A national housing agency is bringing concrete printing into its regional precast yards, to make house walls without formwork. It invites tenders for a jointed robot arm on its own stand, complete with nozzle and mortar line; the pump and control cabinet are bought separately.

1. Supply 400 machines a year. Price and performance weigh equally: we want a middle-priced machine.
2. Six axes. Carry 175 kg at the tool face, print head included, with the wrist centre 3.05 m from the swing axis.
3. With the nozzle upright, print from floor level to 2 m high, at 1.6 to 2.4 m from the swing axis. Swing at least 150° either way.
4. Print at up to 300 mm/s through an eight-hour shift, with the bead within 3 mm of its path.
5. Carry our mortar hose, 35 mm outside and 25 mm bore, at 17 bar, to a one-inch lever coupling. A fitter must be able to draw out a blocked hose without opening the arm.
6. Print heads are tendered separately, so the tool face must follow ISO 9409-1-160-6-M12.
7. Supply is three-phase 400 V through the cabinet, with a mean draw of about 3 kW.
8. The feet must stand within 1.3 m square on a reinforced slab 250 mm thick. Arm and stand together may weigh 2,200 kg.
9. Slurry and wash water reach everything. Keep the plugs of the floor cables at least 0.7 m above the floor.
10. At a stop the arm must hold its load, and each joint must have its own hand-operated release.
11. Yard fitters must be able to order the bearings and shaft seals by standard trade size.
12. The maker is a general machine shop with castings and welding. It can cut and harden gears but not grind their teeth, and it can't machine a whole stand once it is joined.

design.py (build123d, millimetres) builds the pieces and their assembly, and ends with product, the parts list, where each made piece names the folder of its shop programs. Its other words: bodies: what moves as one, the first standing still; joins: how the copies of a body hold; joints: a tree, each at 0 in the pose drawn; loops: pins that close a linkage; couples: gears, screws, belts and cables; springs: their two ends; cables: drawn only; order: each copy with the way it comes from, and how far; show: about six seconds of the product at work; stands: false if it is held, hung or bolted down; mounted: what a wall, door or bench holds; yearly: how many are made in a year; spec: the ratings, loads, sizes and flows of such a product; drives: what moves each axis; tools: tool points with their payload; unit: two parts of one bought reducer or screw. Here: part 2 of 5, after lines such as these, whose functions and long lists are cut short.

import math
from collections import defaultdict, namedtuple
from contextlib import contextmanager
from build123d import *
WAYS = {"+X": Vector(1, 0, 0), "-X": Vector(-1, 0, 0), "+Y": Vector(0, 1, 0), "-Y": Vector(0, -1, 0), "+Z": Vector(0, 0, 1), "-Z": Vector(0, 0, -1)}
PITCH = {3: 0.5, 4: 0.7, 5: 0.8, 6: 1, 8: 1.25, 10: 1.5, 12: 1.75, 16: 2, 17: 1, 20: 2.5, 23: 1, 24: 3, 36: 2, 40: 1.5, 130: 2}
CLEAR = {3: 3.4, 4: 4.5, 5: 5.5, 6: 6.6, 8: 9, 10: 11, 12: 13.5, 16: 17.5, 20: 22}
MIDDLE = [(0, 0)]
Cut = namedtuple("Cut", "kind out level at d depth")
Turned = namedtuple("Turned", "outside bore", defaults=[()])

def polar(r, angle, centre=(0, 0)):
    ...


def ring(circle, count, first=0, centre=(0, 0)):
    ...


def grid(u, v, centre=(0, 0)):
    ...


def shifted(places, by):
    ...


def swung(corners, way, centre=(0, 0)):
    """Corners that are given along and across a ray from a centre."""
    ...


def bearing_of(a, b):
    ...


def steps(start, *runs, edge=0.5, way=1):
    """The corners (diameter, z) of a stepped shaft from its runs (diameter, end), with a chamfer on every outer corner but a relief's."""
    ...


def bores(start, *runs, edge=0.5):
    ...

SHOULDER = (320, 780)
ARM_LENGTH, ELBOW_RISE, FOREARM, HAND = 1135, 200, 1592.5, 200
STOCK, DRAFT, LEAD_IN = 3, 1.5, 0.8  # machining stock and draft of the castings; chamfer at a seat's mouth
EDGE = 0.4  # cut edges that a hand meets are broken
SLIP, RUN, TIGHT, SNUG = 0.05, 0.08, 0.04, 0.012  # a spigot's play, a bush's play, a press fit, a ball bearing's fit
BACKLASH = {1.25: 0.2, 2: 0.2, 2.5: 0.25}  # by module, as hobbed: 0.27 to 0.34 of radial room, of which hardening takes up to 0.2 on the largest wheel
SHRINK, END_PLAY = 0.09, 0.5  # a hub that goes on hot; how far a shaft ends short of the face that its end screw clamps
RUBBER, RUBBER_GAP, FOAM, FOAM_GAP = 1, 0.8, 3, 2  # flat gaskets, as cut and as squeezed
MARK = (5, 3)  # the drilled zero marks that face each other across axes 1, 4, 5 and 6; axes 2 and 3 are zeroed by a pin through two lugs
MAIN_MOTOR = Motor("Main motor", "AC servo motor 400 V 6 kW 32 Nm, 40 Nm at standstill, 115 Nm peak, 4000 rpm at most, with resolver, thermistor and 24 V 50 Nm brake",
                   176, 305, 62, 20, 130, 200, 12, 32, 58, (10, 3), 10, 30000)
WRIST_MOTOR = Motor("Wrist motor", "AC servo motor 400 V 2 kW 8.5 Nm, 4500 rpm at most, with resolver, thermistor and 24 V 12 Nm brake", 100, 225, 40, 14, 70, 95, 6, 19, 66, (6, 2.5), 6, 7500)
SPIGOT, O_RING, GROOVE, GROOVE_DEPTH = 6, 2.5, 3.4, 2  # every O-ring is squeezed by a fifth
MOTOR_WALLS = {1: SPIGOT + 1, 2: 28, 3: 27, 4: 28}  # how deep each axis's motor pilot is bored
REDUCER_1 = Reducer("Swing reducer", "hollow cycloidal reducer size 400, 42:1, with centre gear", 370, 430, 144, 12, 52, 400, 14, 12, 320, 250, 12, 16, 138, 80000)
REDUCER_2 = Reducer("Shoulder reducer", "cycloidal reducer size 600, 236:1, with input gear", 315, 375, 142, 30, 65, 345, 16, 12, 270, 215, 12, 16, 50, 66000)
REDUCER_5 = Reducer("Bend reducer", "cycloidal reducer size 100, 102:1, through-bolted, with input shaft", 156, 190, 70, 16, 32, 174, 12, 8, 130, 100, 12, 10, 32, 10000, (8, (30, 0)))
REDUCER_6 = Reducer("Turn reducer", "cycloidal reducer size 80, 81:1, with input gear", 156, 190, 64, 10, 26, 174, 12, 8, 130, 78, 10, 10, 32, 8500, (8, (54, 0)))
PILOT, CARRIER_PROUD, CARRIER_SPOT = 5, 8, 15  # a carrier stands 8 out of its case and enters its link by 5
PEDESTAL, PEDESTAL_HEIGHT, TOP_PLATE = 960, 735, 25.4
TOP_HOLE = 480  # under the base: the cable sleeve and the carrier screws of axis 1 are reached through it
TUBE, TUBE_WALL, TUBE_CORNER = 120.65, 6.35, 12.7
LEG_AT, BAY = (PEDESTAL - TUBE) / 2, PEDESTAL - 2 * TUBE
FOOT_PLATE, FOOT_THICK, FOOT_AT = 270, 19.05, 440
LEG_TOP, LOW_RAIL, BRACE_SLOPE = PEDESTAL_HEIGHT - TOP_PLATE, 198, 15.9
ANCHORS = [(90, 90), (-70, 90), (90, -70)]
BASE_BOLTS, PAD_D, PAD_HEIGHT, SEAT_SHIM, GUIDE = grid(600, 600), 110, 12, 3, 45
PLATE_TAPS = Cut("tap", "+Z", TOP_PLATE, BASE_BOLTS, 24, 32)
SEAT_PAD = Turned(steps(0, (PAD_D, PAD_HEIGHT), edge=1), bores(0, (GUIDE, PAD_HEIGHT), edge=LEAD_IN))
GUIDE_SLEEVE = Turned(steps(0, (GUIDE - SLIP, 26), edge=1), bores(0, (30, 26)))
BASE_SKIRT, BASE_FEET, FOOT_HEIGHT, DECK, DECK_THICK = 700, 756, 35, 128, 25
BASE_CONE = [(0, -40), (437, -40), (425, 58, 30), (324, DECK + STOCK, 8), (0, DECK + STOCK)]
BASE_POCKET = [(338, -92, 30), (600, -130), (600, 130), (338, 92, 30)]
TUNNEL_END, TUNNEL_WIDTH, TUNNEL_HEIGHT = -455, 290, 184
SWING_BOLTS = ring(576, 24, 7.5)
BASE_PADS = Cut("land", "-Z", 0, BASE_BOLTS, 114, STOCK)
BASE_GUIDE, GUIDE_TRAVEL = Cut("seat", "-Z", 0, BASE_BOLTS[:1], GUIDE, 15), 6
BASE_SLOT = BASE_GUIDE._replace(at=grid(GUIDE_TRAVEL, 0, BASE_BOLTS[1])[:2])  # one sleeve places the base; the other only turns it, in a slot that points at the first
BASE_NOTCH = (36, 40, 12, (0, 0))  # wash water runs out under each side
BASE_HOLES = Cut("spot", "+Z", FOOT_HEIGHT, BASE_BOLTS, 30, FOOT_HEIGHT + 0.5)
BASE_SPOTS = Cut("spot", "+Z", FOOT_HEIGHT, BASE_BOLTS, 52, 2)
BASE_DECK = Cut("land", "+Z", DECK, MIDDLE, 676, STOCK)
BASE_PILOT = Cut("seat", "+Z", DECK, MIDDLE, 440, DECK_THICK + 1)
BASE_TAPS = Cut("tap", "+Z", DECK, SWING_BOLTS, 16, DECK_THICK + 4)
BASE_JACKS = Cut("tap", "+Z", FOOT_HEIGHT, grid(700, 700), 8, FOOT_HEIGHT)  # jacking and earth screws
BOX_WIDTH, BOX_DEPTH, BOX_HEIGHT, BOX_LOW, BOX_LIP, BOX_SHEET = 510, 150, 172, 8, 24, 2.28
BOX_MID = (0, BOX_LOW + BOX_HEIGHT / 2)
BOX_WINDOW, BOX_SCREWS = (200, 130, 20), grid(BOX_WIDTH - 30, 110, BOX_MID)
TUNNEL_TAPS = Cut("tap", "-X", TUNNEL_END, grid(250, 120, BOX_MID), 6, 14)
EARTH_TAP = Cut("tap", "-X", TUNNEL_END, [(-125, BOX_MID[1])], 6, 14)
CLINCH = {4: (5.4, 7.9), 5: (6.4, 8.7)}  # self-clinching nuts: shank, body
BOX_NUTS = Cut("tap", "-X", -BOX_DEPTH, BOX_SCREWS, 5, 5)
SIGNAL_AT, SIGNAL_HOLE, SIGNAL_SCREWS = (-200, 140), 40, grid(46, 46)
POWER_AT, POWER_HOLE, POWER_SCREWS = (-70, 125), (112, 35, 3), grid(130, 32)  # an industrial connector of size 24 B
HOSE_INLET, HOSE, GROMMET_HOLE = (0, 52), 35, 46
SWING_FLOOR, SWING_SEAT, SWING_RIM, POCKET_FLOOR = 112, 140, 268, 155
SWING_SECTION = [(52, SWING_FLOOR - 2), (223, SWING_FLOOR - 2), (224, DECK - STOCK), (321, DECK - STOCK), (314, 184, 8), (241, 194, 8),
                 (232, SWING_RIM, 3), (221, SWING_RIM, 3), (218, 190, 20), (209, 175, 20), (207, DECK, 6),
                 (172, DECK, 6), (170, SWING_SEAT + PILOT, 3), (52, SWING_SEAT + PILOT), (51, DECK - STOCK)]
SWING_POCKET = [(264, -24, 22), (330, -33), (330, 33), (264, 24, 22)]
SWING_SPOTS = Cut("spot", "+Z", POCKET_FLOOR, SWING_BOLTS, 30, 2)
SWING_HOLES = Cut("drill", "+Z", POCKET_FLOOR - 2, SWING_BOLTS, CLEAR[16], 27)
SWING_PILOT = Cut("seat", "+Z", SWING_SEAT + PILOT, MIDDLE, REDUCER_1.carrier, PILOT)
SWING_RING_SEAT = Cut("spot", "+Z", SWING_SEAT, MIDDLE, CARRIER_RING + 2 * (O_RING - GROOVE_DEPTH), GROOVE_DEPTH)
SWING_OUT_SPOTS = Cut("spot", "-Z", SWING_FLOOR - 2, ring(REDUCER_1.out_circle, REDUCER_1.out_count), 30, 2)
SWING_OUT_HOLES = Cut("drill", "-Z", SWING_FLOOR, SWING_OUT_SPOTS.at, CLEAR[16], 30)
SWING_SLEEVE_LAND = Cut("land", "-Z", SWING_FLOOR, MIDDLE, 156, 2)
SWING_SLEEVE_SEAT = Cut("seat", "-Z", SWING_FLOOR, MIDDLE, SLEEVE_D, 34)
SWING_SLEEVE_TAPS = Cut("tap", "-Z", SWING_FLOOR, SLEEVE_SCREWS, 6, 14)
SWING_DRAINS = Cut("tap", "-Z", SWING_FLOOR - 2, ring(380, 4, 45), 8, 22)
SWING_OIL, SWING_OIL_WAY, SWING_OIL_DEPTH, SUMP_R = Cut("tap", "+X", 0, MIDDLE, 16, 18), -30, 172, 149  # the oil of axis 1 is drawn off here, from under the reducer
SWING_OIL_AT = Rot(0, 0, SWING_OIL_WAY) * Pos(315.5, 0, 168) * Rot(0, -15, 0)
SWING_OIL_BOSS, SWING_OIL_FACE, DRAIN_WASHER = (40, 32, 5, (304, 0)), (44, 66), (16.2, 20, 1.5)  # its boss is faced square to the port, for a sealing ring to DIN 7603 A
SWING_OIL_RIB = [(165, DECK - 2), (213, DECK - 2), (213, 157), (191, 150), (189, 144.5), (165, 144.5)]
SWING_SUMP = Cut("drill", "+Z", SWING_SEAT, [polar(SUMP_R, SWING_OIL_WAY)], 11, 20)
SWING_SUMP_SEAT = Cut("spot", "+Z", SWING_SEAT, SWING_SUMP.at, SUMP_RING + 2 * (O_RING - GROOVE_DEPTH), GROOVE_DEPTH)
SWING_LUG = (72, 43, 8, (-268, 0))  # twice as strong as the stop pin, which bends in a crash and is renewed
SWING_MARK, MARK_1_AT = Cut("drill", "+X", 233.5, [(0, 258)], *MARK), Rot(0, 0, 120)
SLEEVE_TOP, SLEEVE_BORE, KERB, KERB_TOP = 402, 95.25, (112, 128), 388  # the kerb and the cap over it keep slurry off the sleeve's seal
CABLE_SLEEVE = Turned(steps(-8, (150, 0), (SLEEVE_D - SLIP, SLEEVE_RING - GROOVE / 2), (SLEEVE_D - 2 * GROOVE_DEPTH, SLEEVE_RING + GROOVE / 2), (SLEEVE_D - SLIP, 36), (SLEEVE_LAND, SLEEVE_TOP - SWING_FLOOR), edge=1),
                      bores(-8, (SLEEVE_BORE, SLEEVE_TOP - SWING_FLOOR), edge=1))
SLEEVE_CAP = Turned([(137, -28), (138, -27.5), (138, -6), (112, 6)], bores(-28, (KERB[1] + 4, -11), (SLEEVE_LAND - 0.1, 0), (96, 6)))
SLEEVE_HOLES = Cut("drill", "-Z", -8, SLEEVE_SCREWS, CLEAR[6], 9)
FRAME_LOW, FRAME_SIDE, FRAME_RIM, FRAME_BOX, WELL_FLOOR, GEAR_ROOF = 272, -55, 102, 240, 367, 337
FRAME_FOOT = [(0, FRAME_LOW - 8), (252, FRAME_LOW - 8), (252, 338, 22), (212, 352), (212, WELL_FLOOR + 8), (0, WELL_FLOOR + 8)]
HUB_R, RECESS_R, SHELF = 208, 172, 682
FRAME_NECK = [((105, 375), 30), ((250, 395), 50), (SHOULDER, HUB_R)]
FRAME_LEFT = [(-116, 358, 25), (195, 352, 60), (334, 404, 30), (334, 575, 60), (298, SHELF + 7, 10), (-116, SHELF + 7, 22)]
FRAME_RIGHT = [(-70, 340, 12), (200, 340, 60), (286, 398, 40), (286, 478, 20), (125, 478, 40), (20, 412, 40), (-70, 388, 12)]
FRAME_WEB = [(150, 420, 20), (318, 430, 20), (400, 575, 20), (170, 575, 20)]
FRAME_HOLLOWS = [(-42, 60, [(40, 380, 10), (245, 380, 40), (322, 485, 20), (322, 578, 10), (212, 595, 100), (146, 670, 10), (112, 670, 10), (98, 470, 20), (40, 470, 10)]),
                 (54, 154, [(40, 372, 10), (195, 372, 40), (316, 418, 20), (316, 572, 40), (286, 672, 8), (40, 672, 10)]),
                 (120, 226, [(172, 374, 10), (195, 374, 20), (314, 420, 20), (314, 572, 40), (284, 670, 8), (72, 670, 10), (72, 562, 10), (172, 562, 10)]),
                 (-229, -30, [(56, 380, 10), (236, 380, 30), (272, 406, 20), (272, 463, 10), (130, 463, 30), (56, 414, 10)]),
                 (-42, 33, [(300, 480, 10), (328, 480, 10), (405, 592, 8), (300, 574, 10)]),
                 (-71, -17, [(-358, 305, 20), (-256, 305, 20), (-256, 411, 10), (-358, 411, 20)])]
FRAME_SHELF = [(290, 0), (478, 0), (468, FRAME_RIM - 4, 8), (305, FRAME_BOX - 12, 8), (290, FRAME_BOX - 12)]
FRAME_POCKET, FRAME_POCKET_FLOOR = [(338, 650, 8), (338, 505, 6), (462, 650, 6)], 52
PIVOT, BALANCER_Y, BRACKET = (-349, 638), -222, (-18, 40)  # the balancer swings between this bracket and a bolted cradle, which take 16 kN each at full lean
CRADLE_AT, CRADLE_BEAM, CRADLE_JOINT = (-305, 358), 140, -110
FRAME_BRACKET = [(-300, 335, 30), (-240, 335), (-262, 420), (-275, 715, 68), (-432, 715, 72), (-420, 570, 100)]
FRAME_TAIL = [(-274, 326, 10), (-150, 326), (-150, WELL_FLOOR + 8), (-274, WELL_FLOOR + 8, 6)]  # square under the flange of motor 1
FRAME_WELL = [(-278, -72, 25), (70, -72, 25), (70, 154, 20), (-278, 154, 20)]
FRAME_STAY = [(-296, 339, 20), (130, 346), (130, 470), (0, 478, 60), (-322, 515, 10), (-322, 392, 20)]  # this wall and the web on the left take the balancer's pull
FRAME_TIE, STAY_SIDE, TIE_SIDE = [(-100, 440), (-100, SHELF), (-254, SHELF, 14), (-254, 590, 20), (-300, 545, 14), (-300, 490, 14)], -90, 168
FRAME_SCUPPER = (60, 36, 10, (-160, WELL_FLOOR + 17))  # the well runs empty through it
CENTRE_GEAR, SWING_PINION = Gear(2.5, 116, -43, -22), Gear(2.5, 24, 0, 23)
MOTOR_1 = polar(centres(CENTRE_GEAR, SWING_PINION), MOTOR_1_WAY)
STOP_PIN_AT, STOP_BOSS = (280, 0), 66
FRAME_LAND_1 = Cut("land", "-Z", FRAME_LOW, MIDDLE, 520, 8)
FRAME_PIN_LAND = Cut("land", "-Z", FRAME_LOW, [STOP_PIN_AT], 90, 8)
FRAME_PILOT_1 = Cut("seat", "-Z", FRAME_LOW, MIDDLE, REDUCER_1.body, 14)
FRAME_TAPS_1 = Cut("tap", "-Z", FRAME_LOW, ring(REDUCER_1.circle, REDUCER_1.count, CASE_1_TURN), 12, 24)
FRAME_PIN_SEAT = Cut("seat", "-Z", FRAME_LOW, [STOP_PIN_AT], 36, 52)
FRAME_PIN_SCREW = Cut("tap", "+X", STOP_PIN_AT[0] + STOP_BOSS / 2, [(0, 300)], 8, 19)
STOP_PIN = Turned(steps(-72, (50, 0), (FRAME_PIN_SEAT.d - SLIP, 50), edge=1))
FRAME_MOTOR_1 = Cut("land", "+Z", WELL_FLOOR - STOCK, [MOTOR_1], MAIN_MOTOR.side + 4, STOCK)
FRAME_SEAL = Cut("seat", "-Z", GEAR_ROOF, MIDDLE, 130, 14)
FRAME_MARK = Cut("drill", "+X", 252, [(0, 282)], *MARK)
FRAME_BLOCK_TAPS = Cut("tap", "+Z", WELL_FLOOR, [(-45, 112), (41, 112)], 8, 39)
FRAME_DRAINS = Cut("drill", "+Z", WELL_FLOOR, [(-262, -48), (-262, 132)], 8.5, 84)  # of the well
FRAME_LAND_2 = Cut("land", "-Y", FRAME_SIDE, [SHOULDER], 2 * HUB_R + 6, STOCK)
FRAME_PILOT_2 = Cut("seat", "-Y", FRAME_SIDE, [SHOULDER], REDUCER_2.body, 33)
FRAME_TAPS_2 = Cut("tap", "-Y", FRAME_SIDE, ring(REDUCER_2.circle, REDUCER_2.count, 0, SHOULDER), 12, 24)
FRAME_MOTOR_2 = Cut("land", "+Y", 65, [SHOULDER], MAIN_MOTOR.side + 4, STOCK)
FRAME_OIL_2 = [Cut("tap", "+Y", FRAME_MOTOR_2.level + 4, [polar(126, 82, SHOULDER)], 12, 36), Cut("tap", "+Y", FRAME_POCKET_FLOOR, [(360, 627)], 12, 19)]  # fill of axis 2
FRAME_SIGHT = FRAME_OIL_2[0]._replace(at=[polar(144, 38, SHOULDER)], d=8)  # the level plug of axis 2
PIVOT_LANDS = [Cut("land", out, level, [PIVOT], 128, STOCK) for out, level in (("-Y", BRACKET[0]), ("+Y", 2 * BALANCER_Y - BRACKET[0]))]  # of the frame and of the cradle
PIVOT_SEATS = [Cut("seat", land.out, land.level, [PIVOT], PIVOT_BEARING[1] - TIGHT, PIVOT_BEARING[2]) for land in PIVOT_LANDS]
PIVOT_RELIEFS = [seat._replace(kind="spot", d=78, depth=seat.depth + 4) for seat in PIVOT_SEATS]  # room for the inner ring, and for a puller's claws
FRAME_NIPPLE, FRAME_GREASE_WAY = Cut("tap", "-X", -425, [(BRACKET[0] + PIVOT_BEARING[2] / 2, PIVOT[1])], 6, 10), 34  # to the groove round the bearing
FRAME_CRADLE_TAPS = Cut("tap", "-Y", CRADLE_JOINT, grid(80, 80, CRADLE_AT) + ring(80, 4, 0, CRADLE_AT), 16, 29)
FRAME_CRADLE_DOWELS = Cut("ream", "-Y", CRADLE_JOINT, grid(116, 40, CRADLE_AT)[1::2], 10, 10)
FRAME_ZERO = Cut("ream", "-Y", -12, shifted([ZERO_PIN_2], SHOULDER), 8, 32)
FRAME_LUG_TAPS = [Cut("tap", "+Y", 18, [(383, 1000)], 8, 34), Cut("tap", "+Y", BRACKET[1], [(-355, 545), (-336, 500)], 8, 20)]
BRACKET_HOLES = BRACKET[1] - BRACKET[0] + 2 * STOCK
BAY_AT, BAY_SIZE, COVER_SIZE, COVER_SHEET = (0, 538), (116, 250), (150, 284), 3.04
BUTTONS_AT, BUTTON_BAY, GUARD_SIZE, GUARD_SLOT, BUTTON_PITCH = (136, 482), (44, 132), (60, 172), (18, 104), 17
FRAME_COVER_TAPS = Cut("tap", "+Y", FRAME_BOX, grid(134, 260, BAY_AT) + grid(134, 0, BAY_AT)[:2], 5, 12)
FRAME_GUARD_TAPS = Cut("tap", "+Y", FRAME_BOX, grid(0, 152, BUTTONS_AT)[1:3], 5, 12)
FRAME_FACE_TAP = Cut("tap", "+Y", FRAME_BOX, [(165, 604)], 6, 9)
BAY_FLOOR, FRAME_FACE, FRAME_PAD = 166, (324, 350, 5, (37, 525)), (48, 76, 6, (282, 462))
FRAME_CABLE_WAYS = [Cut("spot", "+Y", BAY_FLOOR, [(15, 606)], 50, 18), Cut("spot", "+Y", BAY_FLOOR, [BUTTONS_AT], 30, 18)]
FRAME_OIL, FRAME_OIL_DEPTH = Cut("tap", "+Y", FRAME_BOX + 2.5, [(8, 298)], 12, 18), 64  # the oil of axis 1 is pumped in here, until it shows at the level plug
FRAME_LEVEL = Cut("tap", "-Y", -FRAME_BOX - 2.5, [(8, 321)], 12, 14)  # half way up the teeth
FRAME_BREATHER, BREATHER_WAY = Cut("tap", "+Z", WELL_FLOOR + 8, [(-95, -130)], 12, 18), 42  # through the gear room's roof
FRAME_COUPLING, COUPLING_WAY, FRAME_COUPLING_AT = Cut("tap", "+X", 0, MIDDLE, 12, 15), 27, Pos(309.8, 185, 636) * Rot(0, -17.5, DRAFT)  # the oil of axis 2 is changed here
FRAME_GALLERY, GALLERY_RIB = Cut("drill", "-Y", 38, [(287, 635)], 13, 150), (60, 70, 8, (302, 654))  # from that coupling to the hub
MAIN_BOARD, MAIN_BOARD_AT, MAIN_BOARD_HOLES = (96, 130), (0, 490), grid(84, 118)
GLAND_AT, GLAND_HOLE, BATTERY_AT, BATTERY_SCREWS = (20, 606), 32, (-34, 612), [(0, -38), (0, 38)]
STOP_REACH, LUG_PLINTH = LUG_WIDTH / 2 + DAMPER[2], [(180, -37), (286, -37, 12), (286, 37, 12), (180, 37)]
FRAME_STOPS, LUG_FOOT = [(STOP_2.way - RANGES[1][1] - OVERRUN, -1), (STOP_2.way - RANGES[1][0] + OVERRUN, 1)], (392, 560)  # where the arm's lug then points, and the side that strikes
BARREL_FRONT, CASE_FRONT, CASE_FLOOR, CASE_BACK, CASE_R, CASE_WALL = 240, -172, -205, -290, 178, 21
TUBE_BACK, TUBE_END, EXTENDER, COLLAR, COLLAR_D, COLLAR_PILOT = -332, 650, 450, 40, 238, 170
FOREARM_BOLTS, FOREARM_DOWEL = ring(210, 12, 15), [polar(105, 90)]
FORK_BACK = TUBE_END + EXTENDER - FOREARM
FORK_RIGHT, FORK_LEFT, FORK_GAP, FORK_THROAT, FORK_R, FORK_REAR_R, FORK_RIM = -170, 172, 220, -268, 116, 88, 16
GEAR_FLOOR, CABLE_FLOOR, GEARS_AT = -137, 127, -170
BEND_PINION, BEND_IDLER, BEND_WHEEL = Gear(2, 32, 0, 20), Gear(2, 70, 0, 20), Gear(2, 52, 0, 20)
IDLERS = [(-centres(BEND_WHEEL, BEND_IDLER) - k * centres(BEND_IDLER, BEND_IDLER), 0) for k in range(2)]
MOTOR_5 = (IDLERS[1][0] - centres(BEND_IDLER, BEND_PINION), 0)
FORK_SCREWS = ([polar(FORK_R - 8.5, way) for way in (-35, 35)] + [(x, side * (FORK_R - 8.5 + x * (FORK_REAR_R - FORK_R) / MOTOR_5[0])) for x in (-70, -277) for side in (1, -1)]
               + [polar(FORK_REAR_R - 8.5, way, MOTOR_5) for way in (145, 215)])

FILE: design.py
FORK_FACE = Cut("land", "-X", FORK_BACK, MIDDLE, COLLAR_D + 8, 5)
FORK_PILOT = Cut("seat", "-X", FORK_BACK, MIDDLE, COLLAR_PILOT, 6)
FORK_TAPS = Cut("tap", "-X", FORK_BACK, FOREARM_BOLTS, 10, 19)
FORK_DOWEL = Cut("ream", "-X", FORK_BACK, FOREARM_DOWEL, 8, 10)
FORK_LAND_5 = Cut("land", "-Y", GEAR_FLOOR + STOCK, MIDDLE, REDUCER_5.rim + 2, STOCK)
FORK_PILOT_5 = Cut("seat", "-Y", FORK_LAND_5.level, MIDDLE, REDUCER_5.body, 26)
FORK_TAPS_5 = Cut("tap", "-Y", FORK_LAND_5.level, ring(REDUCER_5.circle, REDUCER_5.count), 8, 16)
FORK_IDLER_LANDS = Cut("land", "-Y", GEAR_FLOOR + 1, IDLERS, 54, 1)
FORK_IDLER_SEATS = Cut("ream", "-Y", FORK_IDLER_LANDS.level, IDLERS, 20, 9)
IDLER_FLANGE, IDLER_SCREWS = (52, 8), ring(41, 6)  # at 6 kN a screw the flange stays shut up to 260 N m; the teeth give 54 at peak torque
FORK_IDLER_TAPS = [Cut("tap", "-Y", FORK_IDLER_LANDS.level, shifted(IDLER_SCREWS, at), 5, 14) for at in IDLERS]
FORK_MOTOR_SPOTS = Cut("spot", "-Y", GEAR_FLOOR, ring(WRIST_MOTOR.circle, 4, 45, MOTOR_5), 12, 3)
FORK_MOTOR_HOLES = Cut("drill", "-Y", GEAR_FLOOR + 3, FORK_MOTOR_SPOTS.at, CLEAR[6], 14)
FORK_MOTOR_LAND = Cut("land", "+Y", GEARS_AT - BEND_PINION.high + WRIST_MOTOR.reach, [MOTOR_5], 120, STOCK)
FORK_MOTOR_SEAT = Cut("seat", "+Y", FORK_MOTOR_LAND.level, [MOTOR_5], WRIST_MOTOR.spigot, 14)
FORK_JOURNAL_LAND = Cut("land", "+Y", CABLE_FLOOR - STOCK, MIDDLE, 126, STOCK)
FORK_JOURNAL_SEAT = Cut("seat", "+Y", FORK_JOURNAL_LAND.level, MIDDLE, 80, 16)
FORK_JOURNAL_TAPS = Cut("tap", "+Y", FORK_JOURNAL_LAND.level, ring(102, 6), 6, 17)
FORK_COVER_TAPS = [Cut("tap", out, level, FORK_SCREWS, 6, 14) for out, level in (("-Y", FORK_RIGHT), ("+Y", FORK_LEFT))]
FORK_OIL = [Cut("tap", out, level, grid(0, 130, (-192, 0))[1:3], 8, 30) for out, level in (("-Y", GEAR_FLOOR), ("+Y", CABLE_FLOOR))]
FORK_PAD_TAPS = Cut("tap", "+X", FORK_THROAT + 10, grid(40, 0)[:2], 6, 30)
FORK_LEAD_TAP = Cut("tap", "+Y", CABLE_FLOOR, [(-200, 0)], 6, 10)
FORK_MARK, TILT_MARKS = Cut("drill", "+Z", 120, [(0, 130)], *MARK), [Cut("drill", "+Z", 90, [(0, 86)], *MARK), Cut("drill", "+Z", 96, [(80, 0)], *MARK)]
WRIST_COVERS = {"gear": 38, "cable": 20}  # their heights
WRIST_COVER_HOLES = Cut("drill", "-Z", 0, FORK_SCREWS, CLEAR[6], 14)
WRIST_COVER_SPOTS = {kind: Cut("spot", "+Z", high, FORK_SCREWS, 11, high - 13) for kind, high in WRIST_COVERS.items()}
WRIST_COVER_TAPS = {kind: Cut("tap", "+Z", high, grid(0, 64, (-135, -10))[1:3], 8, 12) for kind, high in WRIST_COVERS.items()}
WRIST_COVER_JACKS = {kind: Cut("tap", "+Z", high, [polar(FORK_R - 8.5, 62), (-146, 96)], 6, high + 1) for kind, high in WRIST_COVERS.items()}  # screws in these lift a cover off its gasket
SWING_PINION_BLANK = Turned(steps(0, (65, 23), edge=0), bores(0, (MAIN_MOTOR.shaft, 23)))
BEND_PINION_BLANK = Turned(steps(0, (68, 20), edge=0), bores(0, (WRIST_MOTOR.shaft, 20)))
BEND_IDLER_BLANK = Turned(steps(0, (144, 20), edge=0), bores(0, (46, 5), (52 - SNUG, 20)))
IDLER_TAPS = Cut("tap", "+Z", BEND_IDLER.high, ring(63, 3), 5, 12)  # for the washers that keep the bearing in
BEND_WHEEL_BLANK = Turned(steps(0, (108, 20), edge=0), bores(0, (WRIST_MOTOR.shaft, 20)))
IDLER_PIN_SEATS, JOURNAL_SEAT = (FORK_IDLER_SEATS.d - SNUG, 25 - SNUG), 70 - SNUG  # of each ball bearing only the ring that turns under the load is tight
IDLER_PIN = Turned(steps(-8, (IDLER_PIN_SEATS[0], 0), IDLER_FLANGE, (31, 39), (IDLER_PIN_SEATS[1], 54 - END_PLAY)))
IDLER_PIN_TAP = Cut("tap", "+Z", 54 - END_PLAY, MIDDLE, 6, 14)
IDLER_PIN_HOLES = Cut("drill", "-Z", 0, IDLER_SCREWS, CLEAR[5], IDLER_FLANGE[1] + 1)
JOURNAL_PLAY = 0.3  # the journal goes in after the reducer, and takes its place from the bearing before it is screwed tight
JOURNAL = Turned(steps(-40, (JOURNAL_SEAT, END_PLAY - 24), (FORK_JOURNAL_SEAT.d - JOURNAL_PLAY, 0), (120, 8)), bores(-40, (54, 8), edge=2))
JOURNAL_HOLES = Cut("drill", "+Z", 8, FORK_JOURNAL_TAPS.at, CLEAR[6], 9)
TILT_RIGHT, TILT_LEFT, TILT_BACK, TILT_FRONT, TILT_R, TILT_BOX, TILT_ROOM = -101, 100, -95, 110, 90, 164, 146
TILT_LANDS = [Cut("land", "-Y", TILT_RIGHT, MIDDLE, 2 * TILT_R + 6, 5), Cut("land", "+Y", TILT_LEFT, MIDDLE, 2 * TILT_R + 6, 5),
              Cut("land", "-X", TILT_BACK, MIDDLE, 236, 5), Cut("land", "+X", TILT_FRONT, MIDDLE, 212, 5)]
TILT_PILOT_5 = Cut("seat", "-Y", TILT_RIGHT, MIDDLE, REDUCER_5.carrier, PILOT)
TILT_TAPS_5 = Cut("tap", "-Y", TILT_RIGHT + PILOT, ring(REDUCER_5.out_circle, REDUCER_5.out_count), 10, 17.5)
TILT_DOWEL = Cut("ream", "-Y", TILT_RIGHT + PILOT, [REDUCER_5.dowel[1]], REDUCER_5.dowel[0], 10)
TILT_OIL, TILT_OIL_DEPTH, TILT_OIL_AT = [Cut("tap", out, level, [(88, 0)], 8, 12) for out, level in (("+Z", 95.5), ("-Z", -95.5))], 63, Rot(15, 0, 0)  # fill and drain of axis 6
TILT_BEARING = Cut("seat", "+Y", TILT_LEFT, MIDDLE, 100 - SNUG, 16)
TILT_CABLE_WAY = Cut("spot", "+Y", TILT_LEFT - 16, MIDDLE, 90, 16)
TILT_MOTOR_LAND = Cut("land", "-X", 72, MIDDLE, 120, STOCK)
TILT_COVER_TAPS = Cut("tap", "-X", TILT_BACK, grid(140, 140), 6, 14)
TILT_PILOT_6 = Cut("seat", "+X", TILT_FRONT, MIDDLE, REDUCER_6.body, 12)
TILT_MOTOR_SEAT, RING_LEAD_IN = Cut("seat", "+X", TILT_FRONT - 12, MIDDLE, WRIST_MOTOR.spigot, 30), (0.7, 30)  # width and angle of the cone that takes the O-ring in, on the motor's side
TILT_TAPS_6 = Cut("tap", "+X", TILT_FRONT, ring(REDUCER_6.circle, REDUCER_6.count), 8, 16)
TILT_MOTOR_SPOTS = Cut("spot", "+X", TILT_FRONT - 12, ring(WRIST_MOTOR.circle, 4, 45), 12, 11)
TILT_MOTOR_HOLES = Cut("drill", "+X", TILT_FRONT - 23, TILT_MOTOR_SPOTS.at, CLEAR[6], 19)
HOOD, HOOD_HEIGHT, HOOD_FLANGE, HOOD_WALL = 148, 130, 10, 5
HOOD_SPOTS = Cut("spot", "+Z", HOOD_FLANGE, TILT_COVER_TAPS.at, 12, 2)
HOOD_HOLES = Cut("drill", "-Z", 0, TILT_COVER_TAPS.at, CLEAR[6], HOOD_FLANGE + 1)

# ---------------------------------------------------------------- tool flange to ISO 9409-1-160-6-M12, and print head
FLANGE_SEAT, FLANGE_RECESS = TILT_FRONT - REDUCER_6.rim_from + REDUCER_6.length - HAND, 100
TOOL_FLANGE = Turned(steps(FLANGE_SEAT - PILOT, (144, -24), (200, 0), edge=1), bores(FLANGE_SEAT - PILOT, (REDUCER_6.carrier, FLANGE_SEAT), (40, -8), (FLANGE_RECESS, 0)))
FLANGE_SPOTS = Cut("spot", "+Z", -8, ring(REDUCER_6.out_circle, REDUCER_6.out_count), 18, 11)
FLANGE_HOLES = Cut("drill", "+Z", -19, FLANGE_SPOTS.at, CLEAR[10], 18)
FLANGE_TAPS = Cut("tap", "+Z", 0, ring(160, 6, 30), 12, 28)
FLANGE_DOWEL = Cut("ream", "+Z", 0, [polar(80, 0)], 10, 10)
FLANGE_CLOCK = Cut("ream", "-Z", FLANGE_SEAT, [REDUCER_6.dowel[1]], REDUCER_6.dowel[0], 10)
FLANGE_MARK = Cut("drill", "+Y", 100, [(0, -16)], *MARK)
HEAD_PLATE, HEAD_AT, HEAD_THICK, HEAD_ROWS, HEAD_PITCH = (240, 300), (0, -45), 31, 100, 25
HEAD_SPOTS = Cut("spot", "+Z", HEAD_THICK, FLANGE_TAPS.at, 20, 13)
HEAD_HOLES = Cut("drill", "+Z", HEAD_THICK - 13, FLANGE_TAPS.at, CLEAR[12], 19)
HEAD_TAPS = Cut("tap", "+Z", HEAD_THICK, [(side * HEAD_ROWS / 2, -172 + HEAD_PITCH * k) for side in (1, -1) for k in range(11)[::side]], 8, 20)
HEAD_CORNER_TAPS = Cut("tap", "+Z", HEAD_THICK, grid(190, 210, HEAD_AT), 8, 20)
HEAD_DOWEL = Cut("ream", "-Z", 0, FLANGE_DOWEL.at, 10, 11)
PIPE_AT, CLAMPS, BARREL_D, NOZZLE_TIP, PIPE, PIPE_WALL = 80, (-22, -172), 47.625, -370, 33.7, 3.2
PIPE_LOW, PIPE_HIGH, PIPE_BEND, PIPE_END = -35, 88, 70, 320
CLAMP_WIDTH, CLAMP_WALL, CLAMP_EAR, CLAMP_SLIT, BARREL_NECK = 15, 7, 20, 4, 45
CLAMP_SEAT = Cut("seat", "+Z", CLAMP_WIDTH, MIDDLE, BARREL_NECK, CLAMP_WIDTH + 1)
CLAMP_HOLES = Cut("drill", "+Y", CLAMP_EAR / 2, grid(HEAD_ROWS, 0, (0, CLAMP_WIDTH / 2))[:2], CLEAR[8], CLAMP_EAR + 1)
SPACER_HIGH = PIPE_AT - HEAD_THICK - CLAMP_EAR / 2
CLAMP_SPACER = Turned(steps(0, (15, SPACER_HIGH)), bores(0, (CLEAR[8], SPACER_HIGH)))
NOZZLE_BARREL = Turned(steps(-200, (BARREL_NECK + TIGHT, CLAMPS[1] + CLAMP_WIDTH / 2), (BARREL_D, CLAMPS[0] - CLAMP_WIDTH / 2), (BARREL_NECK + TIGHT, 0), edge=0.3),
                       bores(-200, (25, PIPE_LOW), (PIPE + 0.2, 0)))
BARREL_TAP = Cut("tap", "-Z", -200, MIDDLE, 36, 43)
NOZZLE_END = -160
NOZZLE = Turned(steps(NOZZLE_TIP, (38.1, -200), (33, -196), (36, NOZZLE_END), edge=1.5), [(31, NOZZLE_TIP), (30, NOZZLE_TIP + 0.5), (30, NOZZLE_TIP + 20), (25, NOZZLE_TIP + 60), (25, NOZZLE_END)])

# ---------------------------------------------------------------- hose rings and harness bracket
RING_R, RING_WAY, RING_EYE, HOLDER = 205, 30, 70, 4.76
RING_HALF = Turned([(RING_EYE - 0.4, -2), (RING_EYE - 0.4, 0), (104, 0), (104, 4), (101, 8), (94, 11)], [(62, -2), (62, 4), (65, 8), (72, 11)])
RING_SCREWS = ring(85, 2)
RING_SPOTS = Cut("spot", "+Z", 11, RING_SCREWS, 8, 5)
RING_HOLES = Cut("drill", "+Z", 6, RING_SCREWS, CLEAR[4], 7)
HOLDER_TAPS = Cut("tap", "+Z", HOLDER, ring(85, 4, 45), 4, 7)
HOLDER_R, HOLDER_BOLTS = 54, [polar(105, way, (-RING_R, 0)) for way in (-15, 15)]
BREAKOUT_HIGH, BREAKOUT_D = 145, 40
LEAD_CLAMP, LEAD_WAY = (24, 22), 135  # length and height; one keeps the wrist's leads high on the gear case's right flank, clear of the lower arm
CASE_CLAMP, FORK_CLAMP = {"resolver 5": -22, "motor 5": -10, "motor 6": 10, "resolver 6": 22}, {"motor 6": 10, "resolver 6": -10}  # how far from its screw each lead lies
LEAD_TAP, LEAD_TAP_AT = Cut("tap", "+Z", CASE_R, [(CASE_BACK + 12, 0)], 6, 12), Pos(0, 0, ELBOW_RISE) * Rot(LEAD_WAY - 90, 0, 0)
BUNDLE, BUNDLE_R, BUNDLE_WAY = (27, 25, 5), 160, 33  # where a tie gathers the leads of motors 3 and 4
BUNDLE_HOLE, BUNDLE_AT = Cut("drill", "+Z", 128.5, [(150, 0)], 6.5, 10), Pos(0, 0, ELBOW_RISE) * Rot(BUNDLE_WAY - 90, 0, 0)


# ================================================================ sketches and features
def level(axis, at):
    """The plane across an axis, with x and y (across Z), x and z (across Y) or y and z (across X) as its own axes."""
    return {"X": Plane.YZ.offset(at), "Y": Plane.XZ.offset(-at), "Z": Plane.XY.offset(at)}[axis[-1]]


def point(axis, at, place=(0, 0)):
    return level(axis, at).from_local_coords(place)


def facing(out, at, place=(0, 0), turn=0):
    """Where a piece stands whose own z looks out of a face."""
    return Plane(point(out, at, place), WAYS["+Y" if out[1] == "X" else "+X"], WAYS[out]).location * Rot(0, 0, turn)


def outline(corners):
    """A polygon; a corner's third number is its radius."""
    turning = sum(a[0] * b[1] - b[0] * a[1] for a, b in zip(corners, corners[1:] + corners[:1]))
    with BuildSketch() as sketch:
        Polygon(*[corner[:2] for corner in corners[::1 if turning > 0 else -1]], align=None)
        for u, v, *radius in corners:
            if radius:
                fillet(sketch.vertices().sort_by_distance((u, v, 0))[0], radius[0])
    return sketch.sketch


def discs(d, places=MIDDLE):
    with BuildSketch() as sketch, Locations(*places):
        Circle(d / 2)
    return sketch.sketch


def oblong(width, height, radius, place=(0, 0)):
    with BuildSketch() as sketch, Locations(place):
        RectangleRounded(width, height, radius)
    return sketch.sketch


def belt(*wheels):
    """The outline round circles (centre, radius) that are listed against the clock."""
    pairs = list(zip(wheels, wheels[1:] + wheels[:1]))
    normals = [bearing_of(a, b) - math.degrees(math.acos((r - s) / math.dist(a, b))) for (a, r), (b, s) in pairs]
    with BuildSketch() as sketch:
        with BuildLine():
            for ((a, r), (b, s)), leaves, arrives in zip(pairs, normals, normals[-1:] + normals[:-1]):
                CenterArc(a, r, arrives, (leaves - arrives) % 360)
                Line(polar(r, leaves, a), polar(s, leaves, b))
        make_face()
    return sketch.sketch


def raised(sketch, axis, start, end, draft=0, edge=0, mode=Mode.ADD):
    """Extrudes a sketch along an axis, with draft, and with a radius round its far face."""
    way = WAYS["+" + axis[-1]] * (1 if end > start else -1)
    with BuildPart() as feature:
        extrude([face if face.normal_at().dot(way) > 0 else -face for face in (level(axis, start) * sketch).faces()], abs(end - start), taper=draft)
        if edge:
            fillet(feature.edges().group_by(Axis((0, 0, 0), way))[-1], edge)
    add(feature.part, mode=mode)


def spun(corners, axis="Z", place=(0, 0), mode=Mode.ADD):
    """Revolves a section (radius, level) about an axis through a place."""
    with BuildPart() as feature:
        revolve(Plane.XZ * outline(corners), Axis.Z)
    add(facing("+" + axis, 0, place) * feature.part, mode=mode)


def blend(radius):
    """Rounds the edges where the last feature met the piece."""
    fillet(edges(Select.NEW), radius)


def break_rim(*faces, size=EDGE):
    """Breaks the outer edge of cut faces."""
    chamfer([edge for face in faces for edge in face.outer_wire().edges()], size)


def end_faces(part, axis=Axis.Z):
    """A piece's lowest and highest flat face."""
    flats = part.faces().filter_by(axis).sort_by(axis)
    return flats[0], flats[-1]


def turned(shape):
    """Revolves a turned piece between its outside and its bore."""
    inner = list(shape.bore) or [(0, shape.outside[0][1]), (0, shape.outside[-1][1])]
    spun([(d / 2, z) for d, z in dict.fromkeys(shape.outside + inner[::-1])])


def sleeve(bore, outside, low, high, mode=Mode.ADD):
    spun([(bore / 2, low), (outside / 2, low), (outside / 2, high), (bore / 2, high)], mode=mode)


def ring_groove(pilot, at):
    sleeve(pilot - 2 * GROOVE_DEPTH, pilot, at - GROOVE / 2, at + GROOVE / 2, Mode.SUBTRACT)


def pilot_hole(cut):
    """Diameter and depth of the drill that makes a hole, or goes before its tap or reamer."""
    if cut.kind == "tap":
        return round(cut.d - PITCH[cut.d], 1), cut.depth + 2 * PITCH[cut.d]
    return (cut.d - (0.2 if cut.d < 13 else 0.5), cut.depth + 1) if cut.kind == "ream" else (cut.d, cut.depth)


def machined(*cuts, drill_point=140):
    """Takes lands, seats and holes out of the piece."""
    tools = []
    for cut in cuts:
        r, (core, deep) = cut.d / 2, pilot_hole(cut)
        tip = [(core / 2, -deep), (0, -deep - (core / 2 * math.tan(math.radians(90 - drill_point / 2)) if core <= 25 else 0))]
        section = {"land": [(0, cut.depth + 0.5), (r, cut.depth + 0.5), (r, 0), (0, 0)],
                   "seat": [(0, 0.1), (r + LEAD_IN + 0.1, 0.1), (r, -LEAD_IN), (r, -cut.depth), (0, -cut.depth)],
                   "spot": [(0, 1), (r, 1), (r, -cut.depth), (0, -cut.depth)],
                   "drill": [(0, 1), (r, 1), *tip]}.get(cut.kind, [(0, 1), (r, 1), (r, -cut.depth), (core / 2, -cut.depth), *tip])
        with BuildPart() as tool:
            revolve(Plane.XZ * outline(section), Axis.Z)
        tools += [facing(cut.out, cut.level, place) * tool.solid() for place in cut.at]
    add(tools, mode=Mode.SUBTRACT)


def askew(place, *cuts):
    """Holes from a slanted jig on the drill press."""
    with Locations(place):
        machined(*cuts, drill_point=118)


def drilled_on(cut, depth):
    """The core hole of a thread, drilled on as a passage."""
    return cut._replace(kind="drill", d=pilot_hole(cut)[0], depth=depth)


def motor_cuts(land, motor, wall):
    """The pilot and the four threads under a motor's flange."""
    return [Cut("seat", land.out, land.level, land.at, motor.spigot, wall),
            Cut("tap", land.out, land.level, ring(motor.circle, 4, 45, land.at[0]), motor.screw, 1.5 * motor.screw + 1)]


def motor_seat(land, motor, wall):
    raised(oblong(land.d, land.d, 12, land.at[0]), land.out, land.level, land.level + land.depth + 0.5, mode=Mode.SUBTRACT)
    machined(*motor_cuts(land, motor, wall))


def teeth(gear):
    """Involute teeth of 20 degrees, with one on the x axis. They are hobbed thin and hardened, and the fast ones polished by tumbling, for the shop has no gear grinder"""
    pitch = gear.module * gear.teeth / 2
    base, tip, root = pitch * math.cos(math.radians(20)), pitch + gear.module, pitch - 1.25 * gear.module

    def unrolled(r):
        return math.tan(angle := math.acos(min(base / r, 1))) - angle

    def flank(r, side, k):
        half = (math.pi * gear.module - BACKLASH[gear.module]) / (4 * pitch) + unrolled(pitch) - unrolled(r)
        return polar(r, 360 * k / gear.teeth + side * math.degrees(half))

    foot, rim = max(base, root), []
    for k in range(gear.teeth):
        rim += [Edge.make_line(flank(root, -1, k), flank(foot, -1, k))] if foot > root else []
        rim += [Edge.make_three_point_arc(*(flank(r, -1, k) for r in (foot, pitch, tip))), Edge.make_line(flank(tip, -1, k), flank(tip, 1, k)),
                  Edge.make_three_point_arc(*(flank(r, 1, k) for r in (tip, pitch, foot)))]
        rim += [Edge.make_line(flank(foot, 1, k), flank(root, 1, k))] if foot > root else []
        rim += [Edge.make_line(flank(root, 1, k), flank(root, -1, k + 1))]
    return Face(Wire(rim))


def keyway(shaft, width, rise, low, high, mode=Mode.SUBTRACT):
    raised(outline([(0, -width / 2), (shaft / 2 + rise, -width / 2), (shaft / 2 + rise, width / 2), (0, width / 2)]), "Z", low, high, mode=mode)


def key_rise(key):
    """A key's width, and how far it stands out of its shaft."""
    return key[0], 0.4 * key[1]


def key_seat(shaft, key, middle):
    """The pocket for a round-ended key, on the +x side of a shaft."""
    with BuildSketch() as pocket, Locations((0, middle)):
        SlotOverall(key[2], key[0], rotation=90)
    raised(pocket.sketch, "X", shaft / 2 - 0.6 * key[1], shaft / 2 + 1, mode=Mode.SUBTRACT)


def cored(skin, *cores):
    add(skin)
    for core in cores:
        add(core, mode=Mode.SUBTRACT)


# ================================================================ pedestal
def square_tube(axis, start, end):
    raised(oblong(TUBE, TUBE, TUBE_CORNER), axis, start, end)
    raised(oblong(TUBE - 2 * TUBE_WALL, TUBE - 2 * TUBE_WALL, TUBE_CORNER - TUBE_WALL), axis, start, end, mode=Mode.SUBTRACT)


def make_leg():
    with BuildPart() as part:
        square_tube("Z", 0, LEG_TOP - FOOT_THICK)
    return part.part


def make_rail():
    with BuildPart() as part:
        square_tube("X", -BAY / 2, BAY / 2)
    return part.part


def make_brace():
    with BuildPart() as part:
        square_tube("X", -BAY, BAY)
        Box(BAY, BAY, BAY, rotation=(0, -BRACE_SLOPE, 0), mode=Mode.INTERSECT)
    return part.part


def top_outline():
    with BuildSketch() as sketch:
        RectangleRounded(PEDESTAL, PEDESTAL, TUBE_CORNER)
        Circle(TOP_HOLE / 2, mode=Mode.SUBTRACT)
    return sketch.sketch


def make_top_plate():
    with BuildPart() as part:
        raised(top_outline(), "Z", 0, TOP_PLATE)
        chamfer([edge for face in end_faces(part) for edge in face.edges()], EDGE)
        machined(PLATE_TAPS)
    return part.part


def foot_outline():
    with BuildSketch() as sketch:
        RectangleRounded(FOOT_PLATE, FOOT_PLATE, 12)
        with Locations(*ANCHORS):
            Circle(CLEAR[20] / 2, mode=Mode.SUBTRACT)
    return sketch.sketch


def make_foot_plate():
    with BuildPart() as part:
        extrude(foot_outline(), FOOT_THICK)
        break_rim(*end_faces(part))
    return part.part


def lathe_piece(shape, *cuts):
    with BuildPart() as part:
        turned(shape)
        machined(*cuts)
    return part.part


def make_seat_pad():
    return lathe_piece(SEAT_PAD)


def make_guide_sleeve():
    return lathe_piece(GUIDE_SLEEVE)


# ================================================================ base
def base_skin():
    with BuildPart() as part:
        raised(oblong(BASE_SKIRT + 4, BASE_SKIRT + 4, 60), "Z", -30, DECK + 10, 3)
        spun(BASE_CONE, mode=Mode.INTERSECT)
        blend(16)
        split(bisect_by=level("Z", STOCK))
        with PolarLocations(0, 4, 45):  # a pocket over each bolt
            raised(outline(BASE_POCKET), "Z", DECK + 20, FOOT_HEIGHT, 3, 8, Mode.SUBTRACT)
        with PolarLocations(0, 4):
            raised(outline([(190, 190), (BASE_FEET / 2 - 50, 190), (BASE_FEET / 2, 225, 30), (BASE_FEET / 2, BASE_FEET / 2, 45), (225, BASE_FEET / 2, 30), (190, BASE_FEET / 2 - 50)]),
                   "Z", STOCK, FOOT_HEIGHT, 3, 5)
        raised(discs(BASE_PADS.d - 6, BASE_BOLTS), "Z", STOCK, -STOCK, 5)
        raised(oblong(80, 150, 20, (BASE_SKIRT / 2 + 12, 0)), "Z", DECK + 20, 62, 3, 6, Mode.SUBTRACT)  # recess for the rating plate
        raised(oblong(120, TUNNEL_WIDTH, 12, (TUNNEL_END + 54, 0)), "Z", STOCK, TUNNEL_HEIGHT, 1, 8)  # cable tunnel
        split(bisect_by=level("X", TUNNEL_END))
    return part.part


def base_core():
    with BuildPart() as part:
        raised(discs(644), "Z", -40, DECK - DECK_THICK, 0, 12)
        with PolarLocations(0, 2, 90):
            raised(oblong(120, 280, 30, (BASE_SKIRT / 2 - 78, 0)), "Z", -40, 80, 0, 10)
        raised(discs(BASE_PILOT.d - 2 * STOCK), "Z", 0, DECK + 40)
        raised(oblong(*BOX_WINDOW, BOX_MID), "X", TUNNEL_END - 50, -358, 0, 10)
        raised(oblong(BOX_WINDOW[0], 80, 20, (0, 58)), "X", -400, -250)
        raised(oblong(*BASE_NOTCH), "Y", -BASE_SKIRT / 2 - 6, BASE_SKIRT / 2 + 6)
    return part.part


def guide_slot(more=0):
    return belt(*[(end, GUIDE / 2 + more) for end in BASE_SLOT.at])


def make_base():
    with BuildPart() as part:
        cored(base_skin(), base_core())
        machined(BASE_PADS, BASE_DECK, BASE_PILOT, BASE_HOLES, BASE_SPOTS, BASE_GUIDE, BASE_TAPS, BASE_JACKS, TUNNEL_TAPS, EARTH_TAP)
        raised(guide_slot(), "Z", 0, BASE_SLOT.depth, mode=Mode.SUBTRACT)
        raised(guide_slot(LEAD_IN + 1), "Z", -1, LEAD_IN + 1, 45, mode=Mode.SUBTRACT)
    return part.part


def folded(corners, thickness):
    """The section of a sheet that is folded left at right angles along its outside corners, with an inside radius of one thickness."""
    lefts = [polar(thickness, bearing_of(a, b) + 90) for a, b in zip(corners, corners[1:])]
    inner = [(c[0] + a[0] + b[0], c[1] + a[1] + b[1]) for c, a, b in zip(corners, [(0, 0)] + lefts, lefts + [(0, 0)])]
    return outline([corners[0], *[(*c, 2 * thickness) for c in corners[1:-1]], corners[-1], inner[-1], *[(*c, thickness) for c in inner[-2:0:-1]], inner[0]])

def make_connector_housing():
    half = BOX_WIDTH / 2
    with BuildPart() as part:
        raised(folded([(-BOX_DEPTH, BOX_LIP - half), (-BOX_DEPTH, -half), (0, -half), (0, half), (-BOX_DEPTH, half), (-BOX_DEPTH, half - BOX_LIP)], BOX_SHEET),
               "Z", BOX_LOW, BOX_LOW + BOX_HEIGHT)
        raised(oblong(*BOX_WINDOW, BOX_MID), "X", 0, -BOX_SHEET, mode=Mode.SUBTRACT)
        raised(discs(CLEAR[6], TUNNEL_TAPS.at + EARTH_TAP.at), "X", 0, -BOX_SHEET, mode=Mode.SUBTRACT)
        raised(discs(CLINCH[BOX_NUTS.d][0], BOX_NUTS.at), "X", -BOX_DEPTH, BOX_SHEET - BOX_DEPTH, mode=Mode.SUBTRACT)
    return part.part


PANEL, PANEL_LOW, PANEL_HIGH = -BOX_DEPTH - FOAM_GAP - BOX_SHEET, BOX_LOW - FOAM_GAP - BOX_SHEET, BOX_LOW + BOX_HEIGHT + FOAM_GAP + BOX_SHEET
PANEL_NUTS = Cut("tap", "-X", PANEL, shifted(SIGNAL_SCREWS, SIGNAL_AT) + shifted(POWER_SCREWS, POWER_AT), 4, 4)
PANEL_HOLES = [(6, BOX_SCREWS), (SIGNAL_HOLE, [SIGNAL_AT]), (GROMMET_HOLE, [HOSE_INLET]), (CLINCH[PANEL_NUTS.d][0], PANEL_NUTS.at)]


def make_connector_plate():
    with BuildPart() as part:
        raised(folded([(-1, PANEL_HIGH), (PANEL, PANEL_HIGH), (PANEL, PANEL_LOW), (-1, PANEL_LOW)], BOX_SHEET), "Y", -BOX_WIDTH / 2, BOX_WIDTH / 2)
        cut_edges = [edge for face in (*end_faces(part, Axis.Y), *part.faces().group_by(Axis.X)[-1]) for edge in face.edges()]
        chamfer([edge for edge in cut_edges if edge.length > 1.1 * BOX_SHEET], EDGE / 2)
        for d, places in PANEL_HOLES:
            raised(discs(d, places), "X", PANEL, PANEL + BOX_SHEET, mode=Mode.SUBTRACT)
        raised(oblong(*POWER_HOLE, POWER_AT), "X", PANEL, PANEL + BOX_SHEET, mode=Mode.SUBTRACT)
    return part.part


def gasket(thickness, rim, *openings):
    with BuildPart() as part:
        with BuildSketch():
            add(rim)
            for opening in openings:
                add(opening, mode=Mode.SUBTRACT)
        extrude(amount=thickness)
    return part.part


def make_box_gasket():
    return gasket(FOAM, oblong(BOX_DEPTH + 1, BOX_WIDTH, 1))


def make_lip_gasket():
    y, z = BOX_SCREWS[0]
    return gasket(FOAM, oblong(BOX_WIDTH - 2 * y, BOX_HEIGHT - 2 * (FOAM - FOAM_GAP), 1), discs(6, grid(0, 2 * (z - BOX_MID[1]))[1:3]))


def swing_skin():
    with BuildPart() as part:
        spun(SWING_SECTION)
        with PolarLocations(0, len(SWING_BOLTS), bearing_of((0, 0), SWING_BOLTS[0])):
            raised(outline(SWING_POCKET), "Z", 200, POCKET_FLOOR, 3, 4, Mode.SUBTRACT)
        blend(3)
        raised(oblong(*SWING_LUG), "Z", POCKET_FLOOR - 5, 236, DRAFT, 3)  # the lug that the stop pin meets
        with Locations(Rot(0, 0, SWING_OIL_WAY)):
            raised(outline(SWING_OIL_RIB), "Y", -16, 16)
            raised(oblong(*SWING_OIL_BOSS), "Z", DECK - STOCK, 189, 1, 2)
    return part.part


def swing_core():
    with BuildPart() as part:  # a groove under the flange
        spun([(228, 90), (255, 90), (253, 178, 8), (228, 178, 8)])
        with Locations(Rot(0, 0, SWING_OIL_WAY)):
            raised(oblong(120, 36, 5, (240, 0)), "Z", DECK + 4, 200, mode=Mode.SUBTRACT)  # the rib that the oil way runs in
    return part.part


def make_swing_housing():
    with BuildPart() as part:
        cored(swing_skin(), swing_core())
        sleeve(BASE_PILOT.d - 2 * SLIP, BASE_DECK.d, SWING_FLOOR - 5, DECK, Mode.SUBTRACT)
        machined(SWING_SPOTS, SWING_HOLES, SWING_PILOT, SWING_RING_SEAT, SWING_OUT_SPOTS, SWING_OUT_HOLES, SWING_SLEEVE_LAND, SWING_SLEEVE_SEAT, SWING_SLEEVE_TAPS, SWING_DRAINS)
        with Locations(SWING_OIL_AT):
            raised(oblong(*SWING_OIL_FACE, 1), "X", 0, 14, mode=Mode.SUBTRACT)
        askew(SWING_OIL_AT, SWING_OIL, drilled_on(SWING_OIL, SWING_OIL_DEPTH))
        machined(SWING_SUMP, SWING_SUMP_SEAT)
        askew(MARK_1_AT, SWING_MARK)
    return part.part


def make_cable_sleeve():
    return lathe_piece(CABLE_SLEEVE, SLEEVE_HOLES)


def make_sleeve_cap():
    return lathe_piece(SLEEVE_CAP)


# ================================================================ turning frame
def both_sides(sketch, right, left, draft=DRAFT, edge=5):
    """A part of the frame, drawn to each side from the parting."""
    raised(sketch, "Y", 0, right, draft, edge)
    raised(sketch, "Y", 0, left, draft, edge)


def cradle_section(inset=0):
    return oblong(CRADLE_BEAM - 2 * inset, CRADLE_BEAM - 2 * inset, 26 - inset, CRADLE_AT)


def frame_skin():
    with BuildPart() as part:
        spun(FRAME_FOOT)
        Box(600, 2 * (FRAME_BOX + STOCK) - 1, 800, mode=Mode.INTERSECT)  # flats, so that the casting lies on its boxes
        raised(discs(STOP_BOSS, [STOP_PIN_AT]), "Z", FRAME_LOW - 8, 440)
        raised(outline([(205, -STOP_BOSS / 2 + 1), (STOP_PIN_AT[0], -STOP_BOSS / 2 + 1), (STOP_PIN_AT[0], STOP_BOSS / 2 - 1), (205, STOP_BOSS / 2 - 1)]), "Z", FRAME_LOW - 8, 400)
        raised(outline([(-260, FRAME_LOW - 1), (0, FRAME_LOW - 5.7), (260, FRAME_LOW - 1), (260, 250), (-260, 250)]), "X", -330, 330, mode=Mode.SUBTRACT)  # draft of the stock
        raised(belt(*FRAME_NECK), "Y", 0, FRAME_SIDE - STOCK, DRAFT)
        raised(belt(*FRAME_NECK), "Y", 0, FRAME_RIM, 9, 7)
        spun([(0, FRAME_MOTOR_2.level - 2), (RECESS_R - 12, FRAME_MOTOR_2.level - 2, 14), (RECESS_R + 2, FRAME_RIM + 5), (0, FRAME_RIM + 5)], "Y", SHOULDER, Mode.SUBTRACT)
        blend(6)
        raised(oblong(MAIN_MOTOR.side, MAIN_MOTOR.side, 14, SHOULDER), "Y", FRAME_MOTOR_2.level - 2, FRAME_MOTOR_2.level + STOCK, 5)  # pad under motor 2
        raised(outline(FRAME_POCKET), "Y", FRAME_RIM + 1, FRAME_POCKET_FLOOR, 2, 3, Mode.SUBTRACT)
        raised(outline(FRAME_LEFT), "Y", 0, FRAME_BOX + STOCK, DRAFT, 9)
        raised(outline(FRAME_RIGHT), "Y", 0, -FRAME_BOX - STOCK, DRAFT, 10)
        with BuildPart():  # the web from the wall down to the right-hand box
            raised(outline(FRAME_WEB), "Y", 0, -130, DRAFT)
            raised(outline([(0, 400), (-124, 400), (-124, 478), (-70, 520, 60), (-52, 570), (0, 574)]), "X", 100, 450, mode=Mode.INTERSECT)
        with BuildPart():  # the shelf under motor 2
            raised(outline(FRAME_SHELF), "Z", SHELF - 30, SHELF + 10)
            raised(outline([(0, SHELF - 29), (FRAME_BOX, SHELF - 20), (FRAME_BOX, SHELF - 3), (0, SHELF + 3)]), "X", 280, 480, mode=Mode.INTERSECT)
        both_sides(outline(FRAME_TAIL), -62, 146)
        both_sides(outline(FRAME_BRACKET), BRACKET[0] - STOCK, BRACKET[1], edge=8)
        blend(6)
        raised(outline(FRAME_STAY), "Y", 0, STAY_SIDE, DRAFT, 5)
        raised(outline(FRAME_TIE), "Y", 0, TIE_SIDE, DRAFT, 8)
        raised(cradle_section(-3), "Y", 0, CRADLE_JOINT - STOCK, 1)  # pad for the cradle
        both_sides(outline([(325, 960), (425, 940), (412, 1018, 8), (335, 1022, 8)]), -12, FRAME_LUG_TAPS[0].level, edge=0)  # calibration lug
        for (way, side), foot in zip(FRAME_STOPS, ([(LUG_FOOT, 18)], [])):  # the front one runs out into the neck
            root, tip = swung([(170, side * (STOP_REACH + 30)), (262, side * (STOP_REACH + 18))], way, SHOULDER)
            both_sides(belt((root, 30), *foot, (tip, 18)), FRAME_SIDE + 3, 12)
        raised(discs(42, FRAME_OIL_2[0].at), "Y", FRAME_MOTOR_2.level - 2, FRAME_OIL_2[0].level, 15, 2)  # boss of the oil plug
        raised(discs(24, FRAME_SIGHT.at), "Y", FRAME_MOTOR_2.level - 3, FRAME_SIGHT.level, 15, 2)
        raised(oblong(200, 400, 5, (290, 525)), "Y", FRAME_BOX + STOCK, FRAME_BOX - 1, 10, mode=Mode.SUBTRACT)  # in front of the covers the face stays as cast, with a raised pad
        raised(oblong(*FRAME_PAD), "Y", FRAME_BOX - 1, FRAME_BOX + STOCK, 15, 1.5)
        raised(oblong(*BAY_SIZE, 14, BAY_AT), "Y", FRAME_BOX + STOCK, BAY_FLOOR, DRAFT, 5, Mode.SUBTRACT)
        raised(oblong(*BUTTON_BAY, 8, BUTTONS_AT), "Y", FRAME_BOX + STOCK, BAY_FLOOR, DRAFT, 4, Mode.SUBTRACT)
    return part.part


def frame_cores():
    with BuildPart() as well:  # gear room, cable well and the hollows beside it
        raised(discs(REDUCER_1.body - 2 * STOCK), "Z", FRAME_LOW - 50, GEAR_ROOF, 0, 6)
        raised(discs(76, [MOTOR_1]), "Z", FRAME_LOW + 26, WELL_FLOOR + 10)
        raised(discs(30, [MOTOR_1]), "Z", FRAME_LOW + 17, GEAR_ROOF)  # for the pinion's end screw
        raised(outline(FRAME_WELL), "Z", WELL_FLOOR, SHELF + 70)
        raised(discs(KERB[1] + 20), "Z", WELL_FLOOR, SLEEVE_TOP + 12)
        raised(oblong(*FRAME_SCUPPER), "Y", -60, -200)
        for right, left, corners in FRAME_HOLLOWS:
            raised(outline(corners), "Y", right, left)
        raised(oblong(*GALLERY_RIB), "Y", FRAME_GALLERY.level, FRAME_GALLERY.level + FRAME_GALLERY.depth + 14, mode=Mode.SUBTRACT)
        raised(discs(KERB[1]), "Z", WELL_FLOOR, KERB_TOP, 0, 2, Mode.SUBTRACT)
        raised(discs(KERB[0]), "Z", FRAME_LOW, SLEEVE_TOP)
        spun([(0, 306), (232, 306, 8), (232, 330, 8), (0, 330)])
        raised(oblong(130, 60, 25, (200, 430)), "Y", 0, -270)
    with BuildPart() as hub:
        raised(discs(REDUCER_2.body - 2 * STOCK, [SHOULDER]), "Y", FRAME_SIDE - 50, 0)
        spun([(0, -20), (188, -20, 10), (182, 38, 16), (0, 38)], "Y", SHOULDER)
        raised(discs(MAIN_MOTOR.spigot - 2 * STOCK, [SHOULDER]), "Y", 0, FRAME_RIM)
    return well.part, hub.part


def make_frame():
    with BuildPart() as part:
        cored(frame_skin(), *frame_cores())
        raised(oblong(*FRAME_FACE), "Y", FRAME_BOX, FRAME_BOX + 2 * STOCK, mode=Mode.SUBTRACT)
        machined(FRAME_LAND_1, FRAME_PIN_LAND, FRAME_PILOT_1, FRAME_TAPS_1, FRAME_PIN_SEAT, FRAME_PIN_SCREW, FRAME_SEAL, FRAME_BLOCK_TAPS, FRAME_DRAINS)
        break_rim(end_faces(part)[0])
        motor_seat(FRAME_MOTOR_1, MAIN_MOTOR, MOTOR_WALLS[1])
        machined(FRAME_LAND_2, FRAME_PILOT_2, FRAME_TAPS_2, FRAME_ZERO, *FRAME_LUG_TAPS, drilled_on(FRAME_LUG_TAPS[1], BRACKET_HOLES))
        raised(cradle_section(-3), "Y", CRADLE_JOINT, CRADLE_JOINT - 2 * STOCK, mode=Mode.SUBTRACT)
        machined(PIVOT_LANDS[0], PIVOT_SEATS[0], PIVOT_RELIEFS[0], FRAME_CRADLE_TAPS, FRAME_CRADLE_DOWELS)
        motor_seat(FRAME_MOTOR_2, MAIN_MOTOR, MOTOR_WALLS[2])
        machined(FRAME_COVER_TAPS, FRAME_GUARD_TAPS, *FRAME_CABLE_WAYS, FRAME_OIL, drilled_on(FRAME_OIL, FRAME_OIL_DEPTH))
        machined(*FRAME_OIL_2, FRAME_SIGHT, FRAME_FACE_TAP, FRAME_NIPPLE, drilled_on(FRAME_NIPPLE, FRAME_GREASE_WAY))
        machined(FRAME_LEVEL, FRAME_BREATHER, drilled_on(FRAME_BREATHER, BREATHER_WAY))
        machined(FRAME_GALLERY, drill_point=118)
        askew(FRAME_COUPLING_AT, FRAME_COUPLING, drilled_on(FRAME_COUPLING, COUPLING_WAY))
        askew(MARK_1_AT, FRAME_MARK)
    return part.part


def make_stop_pin():
    return lathe_piece(STOP_PIN)


def toothed_piece(blank, gear, key=None):
    with BuildPart() as part:
        raised(teeth(gear), "Z", gear.low, gear.high)
        raised(discs(gear.module * (gear.teeth - 2.6)), "Z", blank.outside[0][1], blank.outside[-1][1])
        with BuildPart(mode=Mode.INTERSECT):
            turned(blank._replace(outside=[(d + 2 if d > gear.module * gear.teeth else d, z) for d, z in blank.outside]))
        if key:
            keyway(min(blank.bore)[0], key[0], key[1] + 0.3, blank.bore[0][1], blank.bore[-1][1])
    return part.part


def make_swing_pinion():
    return toothed_piece(SWING_PINION_BLANK, SWING_PINION, MAIN_MOTOR.key)


def make_board_cover():
    with BuildPart() as part:
        raised(oblong(*COVER_SIZE, 10, BAY_AT), "Y", 0, COVER_SHEET)
        for d, places in ((CLEAR[5], FRAME_COVER_TAPS.at), (4.2, shifted(MAIN_BOARD_HOLES, MAIN_BOARD_AT)), (GLAND_HOLE, [GLAND_AT]), (CLEAR[4], shifted(BATTERY_SCREWS, BATTERY_AT))):
            raised(discs(d, places), "Y", 0, COVER_SHEET, mode=Mode.SUBTRACT)
    return part.part
